Hello,

We supply theatre shops and costume hirers, and we would like you to design a pair of opera glasses with a folding side handle. Our customers hold them up in the right hand for minutes at a time, then drop them into an evening bag. We expect to sell 300 a year.

They should magnify about three times (2.5 to 3.5) and show the picture upright, through front openings at least 20 mm clear. Eyes 60 to 64 mm apart must both see well. One finger should focus both sides together, from 2 m to the far stage, for people up to 4 dioptres long- or short-sighted who leave their spectacles at home. That should take no more than 5 N and, if the control turns, at most 2.5 turns. The setting must stay put.

Folded, the glasses should fit in 115 x 60 x 55 mm and weigh no more than 260 g. The handle needs at least 60 mm of grip and must hold the glasses at whatever angle it is left. At mid-grip it must take 40 N against either end of its swing, and 15 N fore and aft, without lasting bend. The eyepieces must survive 50 N pressed evenly on the pair; they may slide in.

Use is indoors and dry, with some dust and warm hands. Nothing else fits onto the glasses, and we know of no standard that applies. The look is traditional: bright metal, mother-of-pearl and dark horn, but no animal material.

The maker is a small metalware firm that turns, mills, presses, cuts sheet, casts, solders, plates and polishes. It has the usual suppliers of optics, plastics, springs, fasteners and mouldings.

Kind regards

---

**Three times in 55 mm**

The length limit decides the optics. Two positive lenses of 66 and 21 mm focal length would magnify 3.1 times, but they stand 66 + 21 = 87 mm apart and turn the picture upside down. Prisms could fold that path, at the price of more glass to mount and align. A Galilean pair, with a +66 mm objective and a -21 mm eye lens, gives the same 66 / 21 = 3.1 upright, with the lenses 66 - 21 = 45 mm apart. I take that.

For -4 dioptres at infinity the eye lens moves 1.9 mm in from its normal place. For +4 dioptres at 2 m it moves 3.9 mm out. I give it 3 mm in and 5 mm out, 8 mm in all. The thin-lens sum 1/s - 1/21, with s the distance from the eye lens to the objective's image, then gives -6.0 dioptres at infinity and +7.2 at 2 m. With both focal lengths 1% off in the worst sense, -4.3 and +4.6 remain.

A hinged bridge could adjust the eye spacing, but the focus drive would have to work across that joint. Fixed axes 62 mm apart put eyes of 60 or 64 mm only 1 mm off centre on each side. A 5 mm pupil still lies inside the 9 mm eye opening, so the frame is rigid.

The frame is two tapered barrels clamped between two flat bridges. Threaded bezels pull the front bridge onto the barrels' shoulders, and threaded collars do the same at the rear. Pilots with 0.02 mm of play in the bridge holes set the alignment, so no jig is needed. All of this is brass, for its colour, its threads and its soldering, and the mass limit allows it.

**One finger, both eyes**

Separate screw eyepieces would need two adjustments. Instead a third bridge joins both eyepieces, and a screw between the barrels moves it. An ordinary 0.5 mm pitch would take 16 turns for 8 mm, and the limit of 2.5 turns needs at least 3.2 mm a turn. A two-start square thread of 4 mm lead does it in two.

The 19.5 mm wheel is soldered on a sleeve. The sleeve's rear journal runs in the rear bridge, which also takes the thrust both ways, and a pivot screw carries its front end in the front bridge. A nut bush screwed into the sleeve drives a rod, and the rod's square end sits in the moving bridge, so it cannot turn. The bush's flange is the inward stop and its nose the outward one.

At a mean diameter of 5.1 mm the lead angle is atan(4 / (π x 5.1)) = 14°. Greased, that thread by itself can run back, and I don't rely on friction at the thrust faces to stop it. So each eyepiece tube slides through a 2 mm wide felt liner, squeezed from 1.00 to 0.89 mm, whose drag holds the setting. The felt also keeps out some dust.

**A handle that stays where it is left**

A fixed handle hanging below the frame would make the glasses about 93 mm high, against 60. This one folds over the barrels. It turns on a lug of the rear bridge, 24 mm from the right-hand optical axis, and swings 240° up, outward and down. At each end the ferrule meets a pad on the bridge.

Without the handle, the glasses weigh about 2.1 N and hang some 50 mm from the pin, so the hinge must hold 0.10 N m. A plain rivet would do that until a few hundredths of wear took its pressure away. Three disc springs in series, pressed 0.4 mm in all to 190 N, lose only about a quarter of their force for 0.1 mm of wear. Bronze washers keyed to the pin rub on both sides of the lug at a mean radius of 3.26 mm. With greased friction of 0.12 to 0.17, 2 x 0.12 x 190 x 3.26 gives 0.15 N m, and the upper figure 0.21 N m.

The fore-and-aft load sets the rear bridge's thickness. With the handle half open, 15 N acts 68 mm from the weakest section of the lug's neck, which is 7.5 mm wide. In 1.5 mm sheet that is 15 x 68 / 2.8 mm³ = 360 MPa, about where half-hard C260 yields, the temper to order. In 2.5 mm sheet it is 15 x 68 / 7.8 mm³ = 131 MPa. The other two bridges stay at 1.5 mm.

The grip is black cellulose acetate, with 73 mm showing. It is glued on a grooved tang and into the ferrule. Ten acetate panels on each barrel, light and dark in turn, give the pearl and horn look.

**Making 300 a year**

Press dies and moulds would not pay at this number. The bridges are laser-cut from sheet, and their working holes are finished in one clamping. Barrels, bezels, collars, tubes, eyecups, rings and drive parts are turned from bar, which asks for run-outs behind the threads and slots for keys. Spun barrels would be too thin at the ends for threads and pilots; turned ones keep thick ends and a 0.6 mm wall between. Barrels and lens rings are blackened against stray light.

The stem is turned, then milled for its flat and the pin's pocket. The hinge pin is phosphor bronze, because its tail is riveted. The washers are cut from bronze sheet, the panels from acetate sheet and curved. The grip is milled from a block. Lenses, disc springs, the rod's screw and its washer are bought.

**Putting it together**

Panels go on the barrels first, then the rear bridge, then the collars with their liners. Stem, ferrule and grip are joined and hung on the lug with washers and springs, and the pin is riveted before any glass is near. Next come the sleeve with its wheel, the bush with its rod, the front bridge and the pivot screw. The draw tubes and the moving bridge follow. A key through each open barrel holds the tube while its eyecup is tightened. The rod screw comes next, and the objectives in their bezels close the barrels.

**Against the brief**

- Magnification: met, 3.1.
- Front opening: met, 22.5 mm.
- Eyes 60 to 64 mm apart: met, with 1 mm offset a side.
- Focus range: met, also with lenses 1% off. There is no separate correction for one eye, so left and right lenses must come from one batch.
- Turns: met, 2.0. On reversal the wheel idles about 18°, from 0.15 mm of end play and 0.05 mm in the thread.
- Finger force: I estimate 3.5 N; to be tested.
- Setting stays put: to be tested, as it rests on the felt.
- Folded size: met, about 103 x 54 x 49 mm over grip, lug and panels, eyepieces in and handle against its stop.
- Mass: met, about 230 g.
- Grip length: met, 73 mm.
- Handle holds at any angle: met by calculation while new and greased, 0.15 N m against 0.10. Not shown after 0.1 mm of wear: 0.11 N m at the lowest friction is too near the need, so the torque must be measured on worn hinges, and the pin's shoulder turned 0.1 mm shorter if it falls short. Run dry, at a friction of 0.45, it would take 0.56 N m to move. An error of 0.1 mm in the stack shifts the spring force by about a quarter, so the pin's shoulder is turned to suit each lot of sheet.
- 40 N against the stops: met, at most 40 x 35 / 8.4 mm³ = 167 MPa at the tang's groove, even if the grip carried nothing. Half-hard C360 bar yields near 310 MPa; the ferrule must be soft-soldered, as brazing heat would soften the stem.
- 15 N fore and aft: met in stem and lug, not shown for the hinge pin. I get 15 x 61 / 6.7 mm³ = 137 MPa across the stem's pin hole; I estimate about 170 MPa at the lug's fillet. Pushed toward the stage, the handle starts to rock against its springs at 190 x 2.9 / 64 = 9 N, because the stem's flat ends 2.9 mm behind the pin. 15 N would pull the pin with 15 x 64 / 2.9 = 331 N, more than the 270 N or so that flattens the springs. The tilted pin and its 2 mm riveted tail must be worked out before release. At 40 N in this direction, stem and lug would bend for good. This is the weakest direction.
- 50 N on the eyepieces: met, about 190 MPa in the moving bridge's arms, whether the rod or the inward stop holds it, against 360 MPa for the half-hard sheet.
- Indoor use: met; there are no seals, so rain must be kept off. Warm hands will dull the bare brass, which then needs polishing, or a lacquer that isn't in the model yet.
- Look, and no animal material: met, with brass and acetate. The felt must be ordered in synthetic fibre.

design.py (build123d, millimetres) builds the pieces and their assembly, and ends with product, the parts list, where each made piece names the folder of its shop programs. Its other words: bodies: what moves as one, the first standing still; joins: how the copies of a body hold; joints: a tree, each at 0 in the pose drawn; holds_by: the pair that keeps a setting, or hand, or load; lifted: off the floor for this move; flexible: thin and springy; stops: copies that meet at the end of a range; couples: gears, screws, belts and cables; order: each copy with the way it comes from, and how far; show: about six seconds of the product at work; set: formed after fitting; yearly: how many are made in a year; spec: the ratings, loads, sizes and flows of such a product; lead: screwed in along its way.

FILE: design.py
"""Brass opera glasses that magnify 3 times, with panels and a folding handle of imitation pearl and horn.

The glasses' own frame: x to the user's right, y up, z from the face of the front bridge toward the eyes.
"""
from math import acos, atan, ceil, cos, degrees, hypot, radians, sin, sqrt, tan

from build123d import *


EYES = 62
EDGE = 0.3  # chamfers
PITCH, RUN_OUT, RELIEF, RELIEF_W = 0.5, 0.6, 0.7, 0.9  # fine threads and their ends
PLAY, TUBE_PLAY, HINGE_PLAY = 0.05, 0.08, 0.1  # running fits, off the shaft
PILOT_PLAY, PILOT_L = 0.02, 0.8  # pilots in the bridges' bored holes line up lenses, guides and focus column
ROOM = 0.4  # under the pivot screw's head
GLUE = 0.05  # bond line

# Bridges: two rings and a boss, blended by an upper and a lower arc
PLATE, COLUMN_Y = 1.5, 7.5
REAR_PLATE = 2.5  # thicker, because its lug carries the handle
FRONT_RING_D, FRONT_BOSS_D, FRONT_BLENDS = 35.5, 19.5, (10, 10)
REAR_RING_D, REAR_BOSS_D, REAR_BLENDS = 29, 17, (15, 11)
MOVING_RING_D, MOVING_BOSS_D, MOVING_BLENDS = 19.5, 13.5, (22, 22)
FRONT_HOLE, REAR_HOLE, MOVING_HOLE = 32, 23.5, 16.5
HINGE = (47, 18.3)
LUG_D, LUG_W, LUG_L, LUG_SLANT, LUG_NECK_R, LUG_ROOT_RS = 9.5, 7.5, 12, 49, 3, (3.5, 6)
PAD_REACH, PAD_L, PAD_W, PAD_ROUND = 19.5, 15, 2.8, 0.5  # the handle's two stops on the ring

# Barrel and panels
BARREL_L, BARREL_FRONT_D, BARREL_REAR_D = 27, 35, 26.2
BARREL_WALL, BARREL_PILOT_L, BARREL_LIP_D, BARREL_LIP_T = 0.6, 1.3, 27.5, 0.5
BARREL_FRONT_NUT, BARREL_REAR_NUT, RECESS_W = 3.5, 1.5, 2
PANELS, PANEL_T, PANEL_END_GAP, PANEL_SEAM = 10, 1.2, 0.15, 0.3  # the seam is in degrees
PANEL_SHIFTS = (0, 0.5)  # a pearl panel lies on top of one barrel, a seam on top of the other

# Lenses, ground to order: 66 / 21 magnifies about 3 times; a far stage is sharp with the eyepieces 3 mm out
OBJECTIVE_D, OBJECTIVE_EDGE, OBJECTIVE_F = 25, 3.5, 66
OBJECTIVE_R, CEMENT_R, FLINT_T = 29, 55, 1.2  # BK7 crown cemented to SF5 flint
EYE_LENS_D, EYE_LENS_EDGE, EYE_LENS_CLEAR, EYE_LENS_F = 12, 3, 10.8, -21
INDEX, LENS_ROOM, KEY_SLOT_W, KEY_SLOT_H = 1.517, 0.05, 1, 0.6  # crown glass under slotted rings

# Bezel
BEZEL_D, BEZEL_H, BEZEL_RIM_H, BEZEL_CREST_D = 35, 3, 1.2, 29
DISH_D, CLEAR_D, LIP = 28, 22.5, 0.8
RIBS, FLUTE_D, FLUTE_DEPTH = 100, 1.5, 0.15  # the lathe knurls no cone, so the ribs are milled
BEZEL_THREAD, BEZEL_L, CELL_D = 30, 6, 27.4
CELL_THREAD, CELL_SEAT_L, CELL_RING_BORE, CELL_RING_L = 26, 2.7, 24, 2

# Collar, liner and draw tube
TUBE_D, TUBE_L, TUBE_BORE, TUBE_NUT, TUBE_RAMP, TUBE_SLOT_H, STOP_D = 18, 15.5, 16.5, 3.5, 2, 1.2, 15
COLLAR_D, COLLAR_T, COLLAR_THREAD, COLLAR_L = 25.5, 1.2, 22, 4.3
LINER_T, LINER_W, LINER_GAP, LINER_SEAT_D = 1, 2, 0.5, 19.7  # the tube squeezes the soft felt by 11%

# Eyecup
CUP_D, CUP_L, CUP_RIM_L, CUP_FLARE_L, CUP_ROUND = 23, 12, 2.5, 4.5, 1.2
CUP_FOOT_D, CUP_FOOT_L, CUP_NECK_D, CUP_NECK_Z, CUP_THREAD, CUP_SPIGOT_L = 18.5, 0.8, 15.6, 2.8, 16, 4.5
CUP_BORE, CUP_BORE_Z, CUP_LEDGE_Z, CUP_OPENING, CUP_FLOOR_D, CUP_DISH_D, CUP_DISH_ROUND = 14, 3, 9, 9, 17.5, 19.5, 0.7
EYE_THREAD, EYE_SEAT_L, EYE_RING_BORE, EYE_RING_L = 13, 1.5, 11, 3

# Focus drive, greased: two turns of the wheel run the eyepieces through their stroke
SLEEVE_D, SLEEVE_L = 7.5, 25
WHEEL_D, WHEEL_W, WHEEL_RIBS = 19.5, 3, 64  # its straight knurl is cut as flutes
WHEEL_LINE_D, WHEEL_LINE_R = 17.3, 0.5  # a fine round groove in its front face
PIVOT_HEAD, SLOT_W, SLOT_H, SLOT_TURN = (4.5, 1.2), 0.6, 0.6, 25
PIVOT_D, PIVOT_RELIEF_D, PIVOT_THREAD_L = 2.8, 1.5, 3.8
STROKE, LEAD, STARTS = 8, 4, 2  # a right-handed square thread
NUT_BORE, GROOVE_D, GROOVE_W = 4.7, 5.6, 1.1
ROD_D, ROD_GROOVE_W, ROD_NECK_D, ROD_NECK_L, ROD_HEAD_L = 5.5, 0.95, 4.5, 1.5, 6
SQUARE, SQUARE_R, SQUARE_L = 3.2, 0.8, 1.3
SLEEVE_BORE, SLEEVE_BORE_L, JOURNAL_D, JOURNAL_L, END_PLAY = 6.2, 20, 9, 2.25, 0.15
WHEEL_BORE, LEAD_IN, THRUST_D, THRUST_T, SPOT_FACE_D = 9, 0.4, 11, 0.6, 11.5
BUSH_THREAD, BUSH_L, BUSH_FLANGE_T = 7.5, 3.4, 1.8
SCREW, SCREW_PITCH, SCREW_TAPPED, SCREW_DRILLED = 2, 0.4, 4.5, 6
ROD_SCREW_L, ROD_SCREW_HEAD, WASHER = 4, (4, 1.3), (2.2, 5, 0.3)  # ISO 1580 and ISO 7089

# Handle
FOLDED, SWING = 13.5, 240
BALL_D, STEM_D, STEM_L = 6.4, 5.4, 16
LAP_L, LAP_AT, LAP_ROUND = 9, 1.3, 2  # the flat that faces the lug, behind the stem's axis
TANG, TANG_L, TANG_HOLE, TANG_DRILLED = 5, 15.5, 5.2, 14.5
TANG_GROOVE_D, TANG_GROOVES = 4.4, (10, 12.5)  # they key the epoxy
FERRULE_D, FERRULE_L, FERRULE_ROUND = 13, 8.5, 0.8
FERRULE_BORE, FERRULE_FLOOR, FERRULE_HOLE, TENON_D, TENON_L = 11.5, 2, 5.1, 11.3, 6.3
GRIP_ROWS = [(0, 0, 14.2, 0), (16, 0, 13.5, 1), (34.5, 1.2, 12, 8), (52, 5.2, 9.2, 16), (71, 11.6, 4.2, 19)]  # along, drop, diameter, lean
GRIP_BEVEL, GRIP_TIP_TAPER = 0.5, 8

# Friction hinge, greased: three disc springs in series, pressed 0.4 mm to 190 N, hold 0.2 N m
HINGE_HOLE, PIN_HEAD, SHOULDER_L, RIVET_D, RIVET_HEAD_D = 4, (6, 1.8), 5.9, 2, 3
KEY_W, KEY_DEPTH, KEY_ROUND = 3, 1, 0.8  # the pocket in the stem for the pin's flats
FRICTION_D, FRICTION_T, FRICTION_PLAY = 8.5, 0.5, 0.15
SPRINGS, SPRING_D, SPRING_BORE, SPRING_T, SPRING_FREE = 3, 8, 4.2, 0.4, 0.6  # DIN 2093 A 8

# Sizes and places that follow from these
REAR_Z = PLATE + BARREL_L
COLLAR_Z = REAR_Z + REAR_PLATE
SLEEVE_Z, SPOT_FACE_Z = REAR_Z - END_PLAY / 2, JOURNAL_L - END_PLAY
MOVING_Z = SLEEVE_Z + JOURNAL_L + BUSH_FLANGE_T
CUP_Z = MOVING_Z + PLATE
RECESS_Z, REAR_NUT_Z, BARREL_LIP_Z = BARREL_FRONT_NUT + RECESS_W, REAR_Z - BARREL_REAR_NUT, REAR_Z - BARREL_LIP_T
BUSH_TAPPED_Z = JOURNAL_L - BUSH_L - 1.5 * PITCH
BUSH_DRILLED_Z = BUSH_TAPPED_Z - 1.5 * PITCH - PLAY
WHEEL_SEAT_D = WHEEL_BORE - 2 * GLUE
ROD_CORE_D, ROD_HEAD_Z = NUT_BORE - PLAY, -BUSH_FLANGE_T - BUSH_L - STROKE
ROD_GROOVE_Z = ROD_HEAD_Z + ROD_NECK_L / 2
GROOVE_Z = ROD_GROOVE_Z + BUSH_FLANGE_T + LEAD + LEAD / STARTS / 2
PIVOT_L = SLEEVE_Z - SLEEVE_L + ROOM
SPRING_FITTED = (SHOULDER_L - KEY_DEPTH - REAR_PLATE - 2 * FRICTION_T) / SPRINGS
SINK_AT, SINK_H = sqrt(BALL_D**2 - RIVET_HEAD_D**2) / 2, (RIVET_HEAD_D - RIVET_D) / 2
RIVET_L = LAP_AT - KEY_DEPTH + SINK_AT - SINK_H
TAPER = degrees(atan((BARREL_FRONT_D - BARREL_REAR_D) / 2 / BARREL_L))
PANEL_R, PANEL_ARC = BARREL_FRONT_D / 2 + GLUE, 360 / PANELS - PANEL_SEAM
PANEL_L = (BARREL_L - BARREL_LIP_T - PANEL_END_GAP - PANEL_T * sin(radians(TAPER))) / cos(radians(TAPER))
OBJECTIVE_CENTRE = sqrt(OBJECTIVE_R**2 - CLEAR_D**2 / 4)
OBJECTIVE_BACK = OBJECTIVE_CENTRE - sqrt(OBJECTIVE_R**2 - OBJECTIVE_D**2 / 4) + OBJECTIVE_EDGE
EYE_LENS_Z = CUP_Z + CUP_LEDGE_Z - EYE_LENS_EDGE
EYE_NUT_Z = CUP_LEDGE_Z - EYE_SEAT_L - RUN_OUT
HINGE_ANGLE = degrees(atan(HINGE[1] / (HINGE[0] - EYES / 2)))  # seen from the ring; the handle swings equally far to either side
PAD_OFFSET = sqrt(FERRULE_D**2 / 4 - (LAP_AT + FRICTION_T) ** 2)  # from the handle's axis, when the ferrule lies on a pad

UP = (Align.CENTER, Align.CENTER, Align.MIN)


def corner_angle(a, b, opposite):
    """In a triangle, between the sides a and b."""
    return degrees(acos((a**2 + b**2 - opposite**2) / (2 * a * b)))


def half_section(*corners):
    """The outline of a round piece, from corners (diameter, z)."""
    with BuildSketch(Plane.XZ) as half:
        with BuildLine():
            Polyline([(d / 2, z) for d, z in corners], close=True)
        make_face()
    return half.sketch


def disc(d, start, end, mode=Mode.ADD):
    with Locations((0, 0, (start + end) / 2)):
        Cylinder(d / 2, abs(end - start), mode=mode)


def cone(start_d, end_d, start, end, mode=Mode.ADD):
    with Locations((0, 0, start)):
        Cone(start_d / 2, end_d / 2, end - start, align=UP, mode=mode)


def bore(d, start, end):
    disc(d, start, end, Mode.SUBTRACT)


def slot(z, width=KEY_SLOT_W, depth=KEY_SLOT_H):
    """A slot along y across the end face at z."""
    with Locations((0, 0, z)):
        Box(width, BEZEL_D, 2 * depth, mode=Mode.SUBTRACT)


def spigot(hole_d, thread, length):
    """Down from z = 0: the pilot for a bridge's hole, a relief and a fine thread."""
    disc(hole_d - PILOT_PLAY, -PILOT_L, 0)
    disc(thread - RELIEF, -length, 0)
    disc(thread, -length, -PILOT_L - RELIEF_W)


def rims(piece, *places):
    """The round edges at the places (diameter, z)."""
    return [e for e in piece.edges().filter_by(GeomType.CIRCLE) for d, z in places if hypot(2 * e.radius - d, e.arc_center.Z - z) < 0.001]


def bridge_outline(ring_d, boss_d, boss_y, blends, hole_d):
    ring, boss = Vector(EYES / 2, 0), Vector(0, boss_y)
    span, centres = ring - boss, []
    for blend, side in zip(blends, (1, -1)):
        near, far = boss_d / 2 + blend, ring_d / 2 + blend
        turn = corner_angle(near, span.length, far)
        centres.append(boss + span.normalized().rotate(Axis.Z, side * turn) * near)
    with BuildSketch() as outline:
        Polygon(boss, centres[1], ring, centres[0], align=None)
        for centre, blend in zip(centres, blends):
            with Locations(centre):
                Circle(blend, mode=Mode.SUBTRACT)
        with Locations(ring):
            Circle(ring_d / 2)
            Circle(hole_d / 2, mode=Mode.SUBTRACT)
        mirror(about=Plane.YZ)
        with Locations(boss):
            Circle(boss_d / 2)
    return outline.sketch


def make_front_bridge():
    with BuildPart() as bridge:
        extrude(bridge_outline(FRONT_RING_D, FRONT_BOSS_D, 0, FRONT_BLENDS, FRONT_HOLE), PLATE, dir=(0, 0, 1))
        with Locations((0, COLUMN_Y)):
            Hole(PIVOT_D / 2)
    return bridge.part


def make_rear_bridge():
    with BuildPart() as bridge:
        with BuildSketch() as outline:
            add(bridge_outline(REAR_RING_D, REAR_BOSS_D, COLUMN_Y, REAR_BLENDS, REAR_HOLE))
            with Locations(lug := Location(HINGE, LUG_SLANT)):
                Circle(LUG_D / 2)
                with Locations((0, -LUG_D / 2)):
                    Rectangle(LUG_L, LUG_W, align=(Align.MAX, Align.MIN))
            fillet(outline.vertices().sort_by_distance((lug * Pos(-LUG_D / 2, LUG_W / 2)).position)[0], LUG_NECK_R)
            for side, root_r in zip((1, -1), LUG_ROOT_RS):
                with Locations(Location(HINGE, HINGE_ANGLE + side * SWING / 2) * Pos(PAD_REACH, side * (PAD_OFFSET + PAD_W / 2))):
                    RectangleRounded(PAD_L, PAD_W, PAD_ROUND, align=(Align.MAX, Align.CENTER))
                root = (lug * Pos(-LUG_W, side * LUG_W / 2)).position
                fillet(outline.vertices().sort_by_distance(root)[0], root_r)
        extrude(amount=REAR_PLATE)
        with Locations((0, COLUMN_Y, REAR_PLATE)):
            CounterBoreHole(JOURNAL_D / 2, SPOT_FACE_D / 2, REAR_PLATE - SPOT_FACE_Z)  # faced to size, which sets the column's end play
        with Locations(HINGE):
            Hole(HINGE_HOLE / 2)
    return bridge.part


def make_moving_bridge():
    with BuildPart() as bridge:
        with BuildSketch():
            add(bridge_outline(MOVING_RING_D, MOVING_BOSS_D, COLUMN_Y, MOVING_BLENDS, MOVING_HOLE))
            with Locations((0, COLUMN_Y)):
                RectangleRounded(SQUARE, SQUARE, SQUARE_R, mode=Mode.SUBTRACT)
        extrude(amount=PLATE)
    return bridge.part


def barrel_inside(z):
    return BARREL_FRONT_D - 2 * BARREL_WALL - 2 * (z - PLATE) * tan(radians(TAPER))


def make_barrel():
    with BuildPart() as barrel:
        cone(BARREL_FRONT_D, BARREL_REAR_D, PLATE, REAR_Z)
        disc(BARREL_LIP_D, BARREL_LIP_Z, REAR_Z)  # the panels are laid against this lip
        disc(FRONT_HOLE - PILOT_PLAY, PLATE - BARREL_PILOT_L, PLATE)
        disc(REAR_HOLE - PILOT_PLAY, REAR_Z, REAR_Z + BARREL_PILOT_L)
        Hole(COLLAR_THREAD / 2)
        bore(BEZEL_THREAD, 0, BARREL_FRONT_NUT)
        bore(barrel_inside(RECESS_Z), BARREL_FRONT_NUT, RECESS_Z)
        cone(barrel_inside(RECESS_Z), barrel_inside(REAR_NUT_Z), RECESS_Z, REAR_NUT_Z, Mode.SUBTRACT)
    return barrel.part


def make_panel():
    with BuildPart() as panel:
        with BuildSketch(Plane.XZ.rotated((0, 0, -PANEL_ARC / 2))):
            with Locations(Location((PANEL_R, 0), TAPER)):
                Rectangle(PANEL_T, PANEL_L, align=Align.MIN)
        revolve(revolution_arc=PANEL_ARC)
    return panel.part


def bezel_blank():
    with BuildPart() as bezel:
        revolve(half_section((BEZEL_D, 0), (BEZEL_D, -BEZEL_RIM_H), (BEZEL_CREST_D, -BEZEL_H), (DISH_D, -BEZEL_H), (CLEAR_D, -LIP), (CLEAR_D, 0)))
        disc(BEZEL_THREAD - RELIEF, 0, RELIEF_W)
        disc(BEZEL_THREAD, RELIEF_W, BARREL_FRONT_NUT)
        disc(CELL_D, BARREL_FRONT_NUT, BEZEL_L)
        bore(OBJECTIVE_D + LENS_ROOM, 0, BEZEL_L)
        bore(CELL_THREAD - PITCH, CELL_SEAT_L, BEZEL_L)
        bore(CELL_THREAD, CELL_SEAT_L + RUN_OUT, BEZEL_L)
        chamfer(rims(bezel, (BEZEL_THREAD, BARREL_FRONT_NUT)), EDGE)
    return bezel.part


def make_bezel():
    rim, crest = Vector(BEZEL_D / 2, 0, -BEZEL_RIM_H), Vector(BEZEL_CREST_D / 2, 0, -BEZEL_H)
    with BuildPart() as flute:
        with BuildSketch(Plane((rim + crest) / 2, (0, 1, 0), crest - rim)):
            with Locations((0, FLUTE_D / 2 - FLUTE_DEPTH)):
                Circle(FLUTE_D / 2)
            Rectangle(FLUTE_D, FLUTE_D, align=(Align.CENTER, Align.MAX), mode=Mode.INTERSECT)
        extrude(amount=(rim - crest).length / 2 + EDGE, both=True)
    with BuildPart() as bezel:
        add(bezel_blank())
        with PolarLocations(0, RIBS):
            add(flute.part, mode=Mode.SUBTRACT)
    return bezel.part


def make_objective_lens():
    """A cemented achromat with a flat back; its curve rests on the bezel's lip at z = 0."""
    with BuildPart() as lens:
        disc(OBJECTIVE_D, -BEZEL_H, OBJECTIVE_BACK)
        with Locations((0, 0, OBJECTIVE_CENTRE)):
            Sphere(OBJECTIVE_R, mode=Mode.INTERSECT)
    return lens.part


def retainer(thread, opening, length):
    with BuildPart() as ring:
        disc(thread, 0, length)
        chamfer(rims(ring, (thread, 0)), EDGE)
        Hole(opening / 2)
        slot(length)
    return ring.part


def make_objective_retainer():
    return retainer(CELL_THREAD, CELL_RING_BORE, CELL_RING_L)


def make_eye_lens_retainer():
    return retainer(EYE_THREAD, EYE_RING_BORE, EYE_RING_L)


def make_collar():
    with BuildPart() as collar:
        disc(COLLAR_D, 0, COLLAR_T)
        spigot(REAR_HOLE, COLLAR_THREAD, COLLAR_L)
        Hole(TUBE_D / 2)
        bore(LINER_SEAT_D, -COLLAR_L, LINER_W - COLLAR_L)
        chamfer(rims(collar, (COLLAR_THREAD, -COLLAR_L), (COLLAR_D, COLLAR_T), (TUBE_D, COLLAR_T)), EDGE)
        slot(COLLAR_T)
    return collar.part


def make_liner():
    with BuildPart() as liner:
        disc(LINER_SEAT_D, 0, LINER_W)
        Hole(LINER_SEAT_D / 2 - LINER_T)
        with Locations((LINER_SEAT_D / 2, 0)):
            Box(4 * LINER_T, LINER_GAP, LINER_W, align=UP, mode=Mode.SUBTRACT)  # between the strip's ends
    return liner.part


def make_draw_tube():
    with BuildPart() as tube:
        disc(TUBE_D - TUBE_PLAY, -TUBE_L, 0)
        Hole(STOP_D / 2)  # the lip masks the margin of the field
        bore(TUBE_BORE, LIP - TUBE_L, -TUBE_NUT - TUBE_RAMP)
        cone(TUBE_BORE, CUP_THREAD, -TUBE_NUT - TUBE_RAMP, -TUBE_NUT, Mode.SUBTRACT)
        bore(CUP_THREAD, -TUBE_NUT, 0)
        chamfer(rims(tube, (TUBE_D - TUBE_PLAY, -TUBE_L)), EDGE)
        slot(-TUBE_L, depth=TUBE_SLOT_H)  # a key holds it through the open barrel while the eyecup is tightened
    return tube.part


def make_eyecup():
    rim = CUP_L - CUP_RIM_L
    rounded = [(CUP_NECK_D, CUP_NECK_Z), (CUP_NECK_D, rim - CUP_FLARE_L), (CUP_D, rim), (CUP_D, CUP_L)]
    with BuildPart() as cup:
        revolve(half_section((CUP_OPENING, 0), (CUP_FOOT_D, 0), (CUP_FOOT_D, CUP_FOOT_L), *rounded,
                             (CUP_DISH_D, CUP_L), (CUP_FLOOR_D, CUP_LEDGE_Z + LIP), (CUP_OPENING, CUP_LEDGE_Z + LIP)))
        fillet(rims(cup, *rounded), CUP_ROUND)
        fillet(rims(cup, (CUP_DISH_D, CUP_L)), CUP_DISH_ROUND)
        spigot(MOVING_HOLE, CUP_THREAD, CUP_SPIGOT_L)
        chamfer(rims(cup, (CUP_THREAD, -CUP_SPIGOT_L)), EDGE)
        bore(EYE_LENS_D + LENS_ROOM, 0, CUP_LEDGE_Z)
        bore(EYE_THREAD - PITCH, 0, CUP_LEDGE_Z - EYE_SEAT_L)
        bore(EYE_THREAD, 0, EYE_NUT_Z)
        bore(CUP_BORE, -CUP_SPIGOT_L, CUP_BORE_Z)
    return cup.part


def make_eye_lens():
    """Plano-concave; its hollow side, which has a flat rim, faces the objective."""
    radius = -EYE_LENS_F * (INDEX - 1)
    with BuildPart() as lens:
        disc(EYE_LENS_D, 0, EYE_LENS_EDGE)
        with Locations((0, 0, -sqrt(radius**2 - EYE_LENS_CLEAR**2 / 4))):
            Sphere(radius, mode=Mode.SUBTRACT)
    return lens.part


def square_threaded(blank, crest_d, root_d, width, start, length):
    """The blank with the grooves of the focus thread, which rise from z = start."""
    with BuildPart() as turn:
        with BuildLine():
            Helix(LEAD, LEAD, crest_d / 2)
        with BuildSketch(Plane.XZ):
            with Locations((crest_d / 2, 0)):
                Rectangle(abs(root_d - crest_d), width)
        sweep(is_frenet=True)
    with BuildPart() as piece:
        add(blank)
        for k in range(ceil(length / LEAD)):
            with Locations((0, 0, start + k * LEAD)), PolarLocations(0, STARTS):
                add(turn.part, mode=Mode.SUBTRACT)
    return piece.part


def make_focus_sleeve():
    """Its journal runs in the rear bridge, from z = 0 on; its plain bore guides the rod's head."""
    seat = -THRUST_T - WHEEL_W
    with BuildPart() as sleeve:
        disc(SLEEVE_D, -SLEEVE_L, 0)
        disc(WHEEL_SEAT_D, seat, 0)
        disc(THRUST_D, -THRUST_T, 0)
        disc(JOURNAL_D - PLAY, 0, JOURNAL_L)
        cone(SLEEVE_D, WHEEL_SEAT_D, seat - LEAD_IN, seat)
        chamfer(rims(sleeve, (SLEEVE_D, -SLEEVE_L)), EDGE)
        bore(SLEEVE_BORE, -SLEEVE_BORE_L, JOURNAL_L)
        bore(BUSH_THREAD - PITCH, BUSH_DRILLED_Z, JOURNAL_L)
        bore(BUSH_THREAD, BUSH_TAPPED_Z, JOURNAL_L)
        Hole(SCREW / 2)
    return sleeve.part


def wheel_blank():
    with BuildPart() as wheel:
        disc(WHEEL_D, 0, WHEEL_W)
        chamfer(rims(wheel, (WHEEL_D, 0), (WHEEL_D, WHEEL_W)), EDGE)
        Hole(WHEEL_BORE / 2)
    return wheel.part

def make_focus_wheel():
    with BuildPart() as wheel:
        add(wheel_blank())
        with BuildSketch():
            with PolarLocations((WHEEL_D + FLUTE_D) / 2 - FLUTE_DEPTH, WHEEL_RIBS):
                Circle(FLUTE_D / 2)
        extrude(amount=WHEEL_W, mode=Mode.SUBTRACT)
        with Locations((0, 0, FLUTE_DEPTH - WHEEL_LINE_R)):
            Torus(WHEEL_LINE_D / 2, WHEEL_LINE_R, mode=Mode.SUBTRACT)
    return wheel.part


def bush_blank():
    with BuildPart() as bush:
        disc(THRUST_D, 0, BUSH_FLANGE_T)
        disc(BUSH_THREAD - RELIEF, -RELIEF_W, 0)
        disc(BUSH_THREAD, -BUSH_L, -RELIEF_W)
        chamfer(rims(bush, (THRUST_D, BUSH_FLANGE_T), (BUSH_THREAD, -BUSH_L)), EDGE)
        Hole(NUT_BORE / 2)
    return bush.part


def make_rear_bush():
    """The short nut of the focus drive, threaded right through. Its flange is the inward stop, its nose the outward one."""
    with BuildPart() as bush:
        add(square_threaded(bush_blank(), NUT_BORE, GROOVE_D, GROOVE_W, GROOVE_Z, BUSH_FLANGE_T - GROOVE_Z))
        slot(BUSH_FLANGE_T)
    return bush.part


def rod_blank():
    with BuildPart() as rod:
        disc(SLEEVE_BORE - PLAY, ROD_HEAD_Z - ROD_HEAD_L, ROD_HEAD_Z)
        disc(ROD_NECK_D, ROD_HEAD_Z, SQUARE_L)
        disc(ROD_D, ROD_HEAD_Z + ROD_NECK_L, 0)
        bore(SCREW - SCREW_PITCH, SQUARE_L - SCREW_DRILLED, SQUARE_L)
        bore(SCREW, SQUARE_L - SCREW_TAPPED, SQUARE_L)
    return rod.part


def make_focus_rod():
    """The lead screw. Its square keys it to the moving bridge; its thread runs out in a neck before the head."""
    with BuildPart() as rod:
        add(square_threaded(rod_blank(), ROD_D, ROD_CORE_D, ROD_GROOVE_W, ROD_GROOVE_Z, -ROD_GROOVE_Z))
        with BuildSketch():
            Circle(ROD_D)
            RectangleRounded(SQUARE - PLAY, SQUARE - PLAY, SQUARE_R, mode=Mode.SUBTRACT)
        extrude(amount=SQUARE_L, mode=Mode.SUBTRACT)
    return rod.part


def make_pivot_screw():
    with BuildPart() as screw:
        disc(PIVOT_HEAD[0], 0, PIVOT_HEAD[1])
        fillet(rims(screw, PIVOT_HEAD), SLOT_H)
        disc(PIVOT_D - PLAY, -PIVOT_L, 0)
        disc(PIVOT_RELIEF_D, -PIVOT_L - RELIEF_W, 0)
        disc(SCREW, -PIVOT_L - PIVOT_THREAD_L, -PIVOT_L - RELIEF_W)
        chamfer(rims(screw, (SCREW, -PIVOT_L - PIVOT_THREAD_L)), EDGE)
        slot(PIVOT_HEAD[1], SLOT_W, SLOT_H)
    return screw.part


def pin_section(room=0):
    with BuildSketch() as flatted:
        Circle((HINGE_HOLE - HINGE_PLAY + room) / 2)
        Rectangle(FRICTION_D, KEY_W - PILOT_PLAY + room, mode=Mode.INTERSECT)
    return flatted.sketch


def pin_blank(tail_l):
    with BuildPart() as pin:
        disc(PIN_HEAD[0], 0, PIN_HEAD[1])
        fillet(rims(pin, PIN_HEAD), PIN_HEAD[1] / 3)
        extrude(pin_section(), -SHOULDER_L)
        disc(RIVET_D, -SHOULDER_L - tail_l, 0)
    return pin.part


def make_hinge_pin():
    """The journal in the lug. Its flats key the washers to the stem, its shoulder sets the springs, and its tail is riveted flush with the ball."""
    rim = -SHOULDER_L - RIVET_L - SINK_H
    with BuildPart() as pin:
        disc(RIVET_HEAD_D, rim - RIVET_D, rim)
        with Locations((0, 0, rim + SINK_AT)):
            Sphere(BALL_D / 2, mode=Mode.INTERSECT)
        cone(RIVET_HEAD_D, RIVET_D, rim, rim + SINK_H)
        add(pin_blank(RIVET_L))
    return pin.part


def make_friction_washer():
    """One lies on each side of the lug and turns with the handle, so that nothing rubs on the springs or the pin's head."""
    with BuildPart() as washer:
        disc(FRICTION_D, 0, FRICTION_T)
        extrude(pin_section(FRICTION_PLAY), FRICTION_T, mode=Mode.SUBTRACT)
    return washer.part


def make_rod_screw():
    with BuildPart() as screw:
        disc(ROD_SCREW_HEAD[0], 0, ROD_SCREW_HEAD[1])
        fillet(rims(screw, ROD_SCREW_HEAD), ROD_SCREW_HEAD[1] / 3)
        disc(SCREW, -ROD_SCREW_L, 0)
        fillet(rims(screw, (SCREW, -ROD_SCREW_L)), SCREW / 5)
        slot(ROD_SCREW_HEAD[1], SLOT_W, SLOT_H)
    return screw.part


def make_rod_washer():
    with BuildPart() as washer:
        disc(WASHER[1], 0, WASHER[2])
        Hole(WASHER[0] / 2)
    return washer.part


def make_disc_spring():
    """At its free height, about its middle: the hinge pin presses it to its fitted one."""
    top = SPRING_FREE / 2
    with BuildPart() as spring:
        revolve(half_section((SPRING_D, -top), (SPRING_D, SPRING_T - top), (SPRING_BORE, top), (SPRING_BORE, top - SPRING_T)))
    return spring.part


def stem_blank():
    """The stem as turned, along z from the middle of its ball."""
    with BuildPart() as stem:
        Sphere(BALL_D / 2)
        disc(STEM_D, 0, STEM_L)
        disc(TANG, STEM_L, STEM_L + TANG_L)
        chamfer(rims(stem, (TANG, STEM_L + TANG_L)), EDGE)
        with BuildSketch(Plane.XZ):
            with Locations([(TANG_GROOVE_D / 2, STEM_L + z) for z in TANG_GROOVES]):
                Rectangle(TANG, RELIEF_W, align=Align.MIN)
        revolve(mode=Mode.SUBTRACT)
    return stem.part


def make_stem():
    """The springs hold its flat on the front friction washer."""
    with BuildPart() as stem:
        add(stem_blank())
        with BuildSketch(Plane.YZ):
            with Locations((LAP_AT, 0)):
                RectangleRounded(BALL_D, 2 * LAP_L, LAP_ROUND, align=(Align.MIN, Align.CENTER))
        extrude(amount=BALL_D, both=True, mode=Mode.SUBTRACT)
        with BuildSketch(Plane.XZ.offset(-LAP_AT)):
            RectangleRounded(KEY_W, HINGE_HOLE, KEY_ROUND)
        extrude(amount=KEY_DEPTH, mode=Mode.SUBTRACT)
        with Locations(Plane.XZ.offset(BALL_D / 2)):
            CounterSinkHole((RIVET_D + HINGE_PLAY) / 2, (RIVET_HEAD_D + BALL_D) / 2 - SINK_AT, counter_sink_angle=90)
    return stem.part


def make_ferrule():
    with BuildPart() as ferrule:
        disc(FERRULE_D, 0, FERRULE_L)
        fillet(rims(ferrule, (FERRULE_D, 0)), FERRULE_ROUND)
        bore(FERRULE_BORE, FERRULE_FLOOR, FERRULE_L)
        Hole(FERRULE_HOLE / 2)
    return ferrule.part


def make_grip():
    """The horn runs along x from its shoulder and curves toward -y."""
    places = [Pos(along, -drop) * Rot(0, 0, -lean) for along, drop, _, lean in GRIP_ROWS]
    end_r, taper = GRIP_ROWS[-1][2] / 2, radians(GRIP_TIP_TAPER)
    with BuildPart() as grip:
        for place, (_, _, d, _) in zip(places, GRIP_ROWS):
            with BuildSketch(place * Plane.YZ.location):
                Circle(d / 2)
        loft()
        chamfer(grip.faces().sort_by(Axis.X)[0].edges(), GRIP_BEVEL)
        with BuildSketch(places[-1]):
            with BuildLine():
                tip = RadiusArc((0, end_r), (end_r * (1 - sin(taper)) / cos(taper), 0), end_r / cos(taper))
                Polyline(tip @ 1, (0, 0), tip @ 0)
            make_face()
        revolve(axis=places[-1].x_axis)
        with Locations(Plane.YZ):
            disc(TENON_D, -TENON_L, 0)
            bore(TANG_HOLE, -TENON_L, TANG_DRILLED - TENON_L)
    return grip.part


LEAN = degrees(atan((PANEL_R + PANEL_T - REAR_RING_D / 2) / (BARREL_L + REAR_PLATE)))
POSE = Rot(-LEAN, 0, 0) * Plane((0, -COLLAR_Z, REAR_RING_D / 2), (-1, 0, 0), (0, 1, 0)).location
SIDES = [POSE * Pos(x, 0) for x in (EYES / 2, -EYES / 2)]
COLUMN = POSE * Pos(0, COLUMN_Y)
PIN = POSE * Location(HINGE, -FOLDED)
HANDLE = PIN * Pos(0, 0, REAR_Z - FRICTION_T - LAP_AT) * Rot(0, 180, 0)
STAVES = [side * Location((0, 0, PLATE + PANEL_END_GAP), 90 + (k - shift) * 360 / PANELS) for side, shift in zip(SIDES, PANEL_SHIFTS) for k in range(PANELS)]
FLIP = Rot(180, 0, 0)
ALONG_HANDLE = Plane((0, 0, 0), (0, -1, 0), (1, 0, 0)).location

if __name__ == "__main__":
    barrel, panel, bezel, objective, cell_ring = make_barrel(), make_panel(), make_bezel(), make_objective_lens(), make_objective_retainer()
    collar, liner, tube, cup, eye_lens, eye_ring = make_collar(), make_liner(), make_draw_tube(), make_eyecup(), make_eye_lens(), make_eye_lens_retainer()
    friction_washer, spring = make_friction_washer(), make_disc_spring()
    assembly = Compound(children=[
        POSE * make_front_bridge(),  # Front bridge-1
        POSE * Pos(0, 0, REAR_Z) * make_rear_bridge(),  # Rear bridge-1
        *[side * barrel for side in SIDES],  # Barrel
        *[place * panel for place in STAVES[0::2]],  # Pearl panel
        *[place * panel for place in STAVES[1::2]],  # Dark panel
        *[side * bezel for side in SIDES],  # Bezel
        *[side * objective for side in SIDES],  # Objective lens
        *[side * Pos(0, 0, OBJECTIVE_BACK) * cell_ring for side in SIDES],  # Objective retainer
        *[side * Pos(0, 0, COLLAR_Z) * collar for side in SIDES],  # Collar
        *[side * Pos(0, 0, COLLAR_Z - COLLAR_L) * liner for side in SIDES],  # Liner
        POSE * Pos(0, 0, MOVING_Z) * make_moving_bridge(),  # Moving bridge-1
        *[side * Pos(0, 0, MOVING_Z) * tube for side in SIDES],  # Draw tube
        *[side * Pos(0, 0, CUP_Z) * cup for side in SIDES],  # Eyecup
        *[side * Pos(0, 0, EYE_LENS_Z) * eye_lens for side in SIDES],  # Eye lens
        *[side * Pos(0, 0, EYE_LENS_Z) * FLIP * eye_ring for side in SIDES],  # Eye lens retainer
        COLUMN * Pos(0, 0, SLEEVE_Z) * make_focus_sleeve(),  # Focus sleeve-1
        COLUMN * Pos(0, 0, SLEEVE_Z - THRUST_T - WHEEL_W) * make_focus_wheel(),  # Focus wheel-1
        COLUMN * Pos(0, 0, SLEEVE_Z + JOURNAL_L) * make_rear_bush(),  # Rear bush-1
        COLUMN * Location((0, 0, -ROOM), SLOT_TURN) * FLIP * make_pivot_screw(),  # Pivot screw-1
        COLUMN * Pos(0, 0, MOVING_Z) * make_focus_rod(),  # Focus rod-1
        COLUMN * Pos(0, 0, CUP_Z) * make_rod_washer(),  # Rod washer-1
        COLUMN * Pos(0, 0, CUP_Z + WASHER[2]) * make_rod_screw(),  # Rod screw-1
        HANDLE * ALONG_HANDLE * make_stem(),  # Stem-1
        *[PIN * Pos(0, 0, z) * friction_washer for z in (REAR_Z - FRICTION_T, COLLAR_Z)],  # Friction washer
        *[PIN * Pos(0, 0, COLLAR_Z + FRICTION_T + (k + 0.5) * SPRING_FITTED) * FLIP**k * spring for k in range(SPRINGS)],  # Disc spring
        PIN * Pos(0, 0, REAR_Z - FRICTION_T - KEY_DEPTH + SHOULDER_L) * make_hinge_pin(),  # Hinge pin-1
        HANDLE * Pos(STEM_L, 0) * ALONG_HANDLE * make_ferrule(),  # Ferrule-1
        HANDLE * Pos(STEM_L + FERRULE_L, 0) * make_grip(),  # Grip-1
    ])


def thread(d, start, end, male=False, pitch=PITCH):
    return {"male": male, "d": d, "pitch": pitch, "from": [0, 0, start], "to": [0, 0, end]}


def brass(folder, *threads, material="brass C360", finish="brass"):
    return {"folder": folder, "material": material, "finish": finish, "threads": threads}


def copies(*names, count=2):
    return [f"{name}-{k + 1}" for name in names for k in range(count)]


def put(names, way, travel):
    return {"put": names, "from": way, "travel": travel}


BACK, OUT = POSE.z_axis.direction, HANDLE.x_axis.direction
PANEL_NAMES = [f"{('Pearl', 'Dark')[k % 2]} panel-{k // 2 + 1}" for k in range(2 * PANELS)]
TURNS = 360 * STROKE / LEAD
HANDLE_ENDS = [180 - HINGE_ANGLE - FOLDED + side * SWING / 2 for side in (-1, 1)]
LOCKED = [("Rear bush-1", "Focus sleeve-1"), ("Pivot screw-1", "Focus sleeve-1"), ("Rod screw-1", "Focus rod-1"),
          *zip(copies("Objective retainer", "Eye lens retainer", "Collar"), copies("Bezel", "Eyecup", "Barrel"))]
BLACK = "blackened brass"  # against stray light

product = {
    "name": "Opera glasses with folding handle of imitation horn",
    "yearly": 300,
    "pieces": {
        "Front bridge": brass("front_bridge", material="brass C260"),
        "Rear bridge": brass("rear_bridge", material="brass C260"),
        "Moving bridge": brass("moving_bridge", material="brass C260"),
        "Barrel": brass("barrel", thread(BEZEL_THREAD, PLATE - BARREL_PILOT_L, BARREL_FRONT_NUT),
                        thread(COLLAR_THREAD, REAR_NUT_Z, REAR_Z + BARREL_PILOT_L), finish=BLACK),
        "Pearl panel": {"folder": "panel", "material": "acetate", "finish": "#d9d3c3 plastic"},
        "Dark panel": {"folder": "panel", "material": "acetate", "finish": "#2a2325 plastic"},
        "Bezel": brass("bezel", thread(BEZEL_THREAD, BARREL_FRONT_NUT, RELIEF_W, True), thread(CELL_THREAD, BEZEL_L, CELL_SEAT_L + RUN_OUT)),
        "Objective lens": {"bought": f"cemented achromat lens {OBJECTIVE_D} mm, f {OBJECTIVE_F}, radii {OBJECTIVE_R} / -{CEMENT_R} / flat, flint {FLINT_T} thick",
                           "material": "glass", "finish": "clear", "grams": 7},
        "Objective retainer": brass("objective_retainer", thread(CELL_THREAD, 0, CELL_RING_L, True), finish=BLACK),
        "Collar": brass("collar", thread(COLLAR_THREAD, -COLLAR_L, -PILOT_L - RELIEF_W, True)),
        "Liner": {"folder": "liner", "material": "felt", "finish": "black felt"},
        "Draw tube": brass("draw_tube", thread(CUP_THREAD, 0, -TUBE_NUT)),
        "Eyecup": brass("eyecup", thread(CUP_THREAD, -CUP_SPIGOT_L, -PILOT_L - RELIEF_W, True), thread(EYE_THREAD, CUP_BORE_Z, EYE_NUT_Z)),
        "Eye lens": {"bought": f"plano-concave lens {EYE_LENS_D} mm, f {EYE_LENS_F}", "material": "glass", "finish": "clear", "grams": 0.7},
        "Eye lens retainer": brass("eye_lens_retainer", thread(EYE_THREAD, 0, EYE_RING_L, True), finish=BLACK),
        "Focus sleeve": brass("focus_sleeve", thread(BUSH_THREAD, JOURNAL_L, BUSH_TAPPED_Z),
                              thread(SCREW, -SLEEVE_L, -SLEEVE_BORE_L, pitch=SCREW_PITCH)),
        "Focus wheel": brass("focus_wheel"),
        "Rear bush": brass("rear_bush", thread(BUSH_THREAD, -BUSH_L, -RELIEF_W, True)),
        "Pivot screw": brass("pivot_screw", thread(SCREW, -PIVOT_L - PIVOT_THREAD_L, -PIVOT_L - RELIEF_W, True, SCREW_PITCH)),
        "Focus rod": brass("focus_rod", thread(SCREW, SQUARE_L, SQUARE_L - SCREW_TAPPED, pitch=SCREW_PITCH)),
        "Rod washer": {"bought": "ISO7089 M2", "finish": "brass"},
        "Rod screw": {"bought": f"slotted pan head screw ISO 1580 M{SCREW}x{ROD_SCREW_L}", "material": "brass", "finish": "brass", "grams": 0.2,
                      "threads": [thread(SCREW, 0, -ROD_SCREW_L, True, SCREW_PITCH)]},
        "Stem": brass("stem"),
        "Friction washer": {"folder": "friction_washer", "material": "phosphor bronze", "finish": "bronze"},
        "Disc spring": {"bought": f"disc spring DIN 2093 A, {SPRING_D} x {SPRING_BORE} x {SPRING_T}, free height {SPRING_FREE}", "material": "spring steel",
                        "finish": "blackened steel", "grams": 0.11, "flexible": True},
        "Hinge pin": {"folder": "hinge_pin", "material": "phosphor bronze", "finish": "bronze", "set": True},
        "Ferrule": brass("ferrule"),
        "Grip": {"folder": "grip", "material": "acetate", "finish": "#1b1b19 plastic"},
    },
    "bodies": {
        "frame": ["Front bridge-1", "Rear bridge-1"],
        "wheel": copies("Focus wheel", "Focus sleeve", "Rear bush", "Pivot screw", count=1),
        "eyepieces": copies("Moving bridge", "Focus rod", "Rod washer", "Rod screw", count=1)
        + copies("Draw tube", "Eyecup", "Eye lens", "Eye lens retainer"),
        "handle": copies("Stem", "Hinge pin", "Ferrule", "Grip", count=1) + copies("Friction washer") + copies("Disc spring", count=SPRINGS),
    },
    "joins": [
        *[[name, f"Barrel-{k // PANELS + 1}", "glue"] for k, name in enumerate(PANEL_NAMES)],
        *[[f"Liner-{k}", f"Collar-{k}", "glue"] for k in (1, 2)],
        ["Focus wheel-1", "Focus sleeve-1", "solder"],
        ["Hinge pin-1", "Stem-1", "stake"],
        ["Ferrule-1", "Stem-1", "solder"],
        ["Grip-1", "Ferrule-1", "glue"],
        ["Grip-1", "Stem-1", "glue"],  # pushed home with epoxy, and turned to curve over the barrels before that sets
        *[[screw, nut, "glue"] for screw, nut in LOCKED],  # screwed, and locked with a removable thread-locker
    ],
    "joints": [
        {"name": "wheel", "type": "hinge", "on": "frame", "moves": "wheel", "at": COLUMN.position, "axis": -BACK, "range": [0, TURNS]},
        {"name": "focus", "type": "slide", "on": "frame", "moves": "eyepieces", "at": (COLUMN * Pos(0, 0, MOVING_Z)).position, "axis": BACK,
         "range": [0, STROKE], "holds_by": ["Liner-1", "Draw tube-1"]},
        {"name": "handle", "type": "hinge", "on": "frame", "moves": "handle", "at": HANDLE.position, "axis": -BACK, "range": HANDLE_ENDS,
         "holds_by": ["Friction washer-2", "Rear bridge-1"], "lifted": True},  # pressed by the disc springs
    ],
    "couples": [{"follows": "focus", "drive": "wheel", "ratio": LEAD / 360, "between": ["Focus rod-1", "Rear bush-1"], "starts": STARTS}],
    "stops": [
        {"joint": "focus", "at": 0, "between": ["Moving bridge-1", "Rear bush-1"]},
        {"joint": "focus", "at": STROKE, "between": ["Focus rod-1", "Rear bush-1"]},
        *[{"joint": "handle", "at": end, "between": ["Ferrule-1", "Rear bridge-1"]} for end in HANDLE_ENDS],
    ],

    "order": [
        {"put": copies("Barrel")},
        *[put([name], place.x_axis.direction, 5) for name, place in zip(PANEL_NAMES, STAVES)],
        put(["Rear bridge-1"], BACK, 10),
        *[step for k in (1, 2) for step in (
            {"group": f"guide {k}", "steps": [{"put": [f"Collar-{k}"]}, put([f"Liner-{k}"], -BACK, 10)]},
            put([f"@guide {k}"], BACK, 10))],
        {"group": "handle", "steps": [{"put": ["Stem-1"]}, put(["Ferrule-1"], OUT, 20), put(["Grip-1"], OUT, 20)]},
        put(["Friction washer-1"], -BACK, 10),
        put(["@handle"], HANDLE.y_axis.direction, 20),
        *[put([name], BACK, 20) for name in ["Friction washer-2", *copies("Disc spring", count=SPRINGS)]],
        put(["Hinge pin-1"], BACK, 25),  # pressed home on its shoulder and riveted, before any glass is in
        {"group": "column", "steps": [{"put": ["Focus sleeve-1"]}, put(["Focus wheel-1"], -BACK, 30)]},
        put(["@column"], -BACK, 35),
        {"group": "drive", "steps": [{"put": ["Rear bush-1"]}, {**put(["Focus rod-1"], -BACK, 8), "lead": LEAD, "at": COLUMN.position}]},
        put(["@drive"], BACK, 25),
        put(["Front bridge-1"], -BACK, 10),
        put(["Pivot screw-1"], -BACK, 12),
        put(copies("Draw tube"), BACK, 20),  # the carriage is tightened with its tubes in their guides
        put(["Moving bridge-1"], BACK, 10),
        *[step for k in (1, 2) for step in (
            {"group": f"eyepiece {k}", "steps": [{"put": [f"Eyecup-{k}"]}, put([f"Eye lens-{k}"], -BACK, 20), put([f"Eye lens retainer-{k}"], -BACK, 20)]},
            put([f"@eyepiece {k}"], BACK, 10))],
        put(["Rod washer-1"], BACK, 20),
        put(["Rod screw-1"], BACK, 20),
        *[step for k in (1, 2) for step in (
            {"group": f"objective {k}", "steps": [{"put": [f"Bezel-{k}"]}, put([f"Objective lens-{k}"], BACK, 10), put([f"Objective retainer-{k}"], BACK, 10)]},
            put([f"@objective {k}"], -BACK, 10))],
    ],
    "show": [
        {"move": {"handle": HANDLE_ENDS[1]}, "seconds": 1.8},
        {"move": {"wheel": TURNS}, "seconds": 1.6},
        {"move": {"wheel": 0}, "seconds": 1.3},
        {"move": {"handle": 0}, "seconds": 1.5},
    ],
    "spec": {
        "size": [102, 52, 52],
        "grams": 230,
        "work": [{"drive": "wheel", "by": "finger", "out": "focus", "travel": STROKE, "newtons": 10}],
        "loads": [{"joint": "handle", "newtons": 40}, {"joint": "wheel", "newton_metres": 0.3}, {"joint": "focus", "newtons": 50}],
    },
}
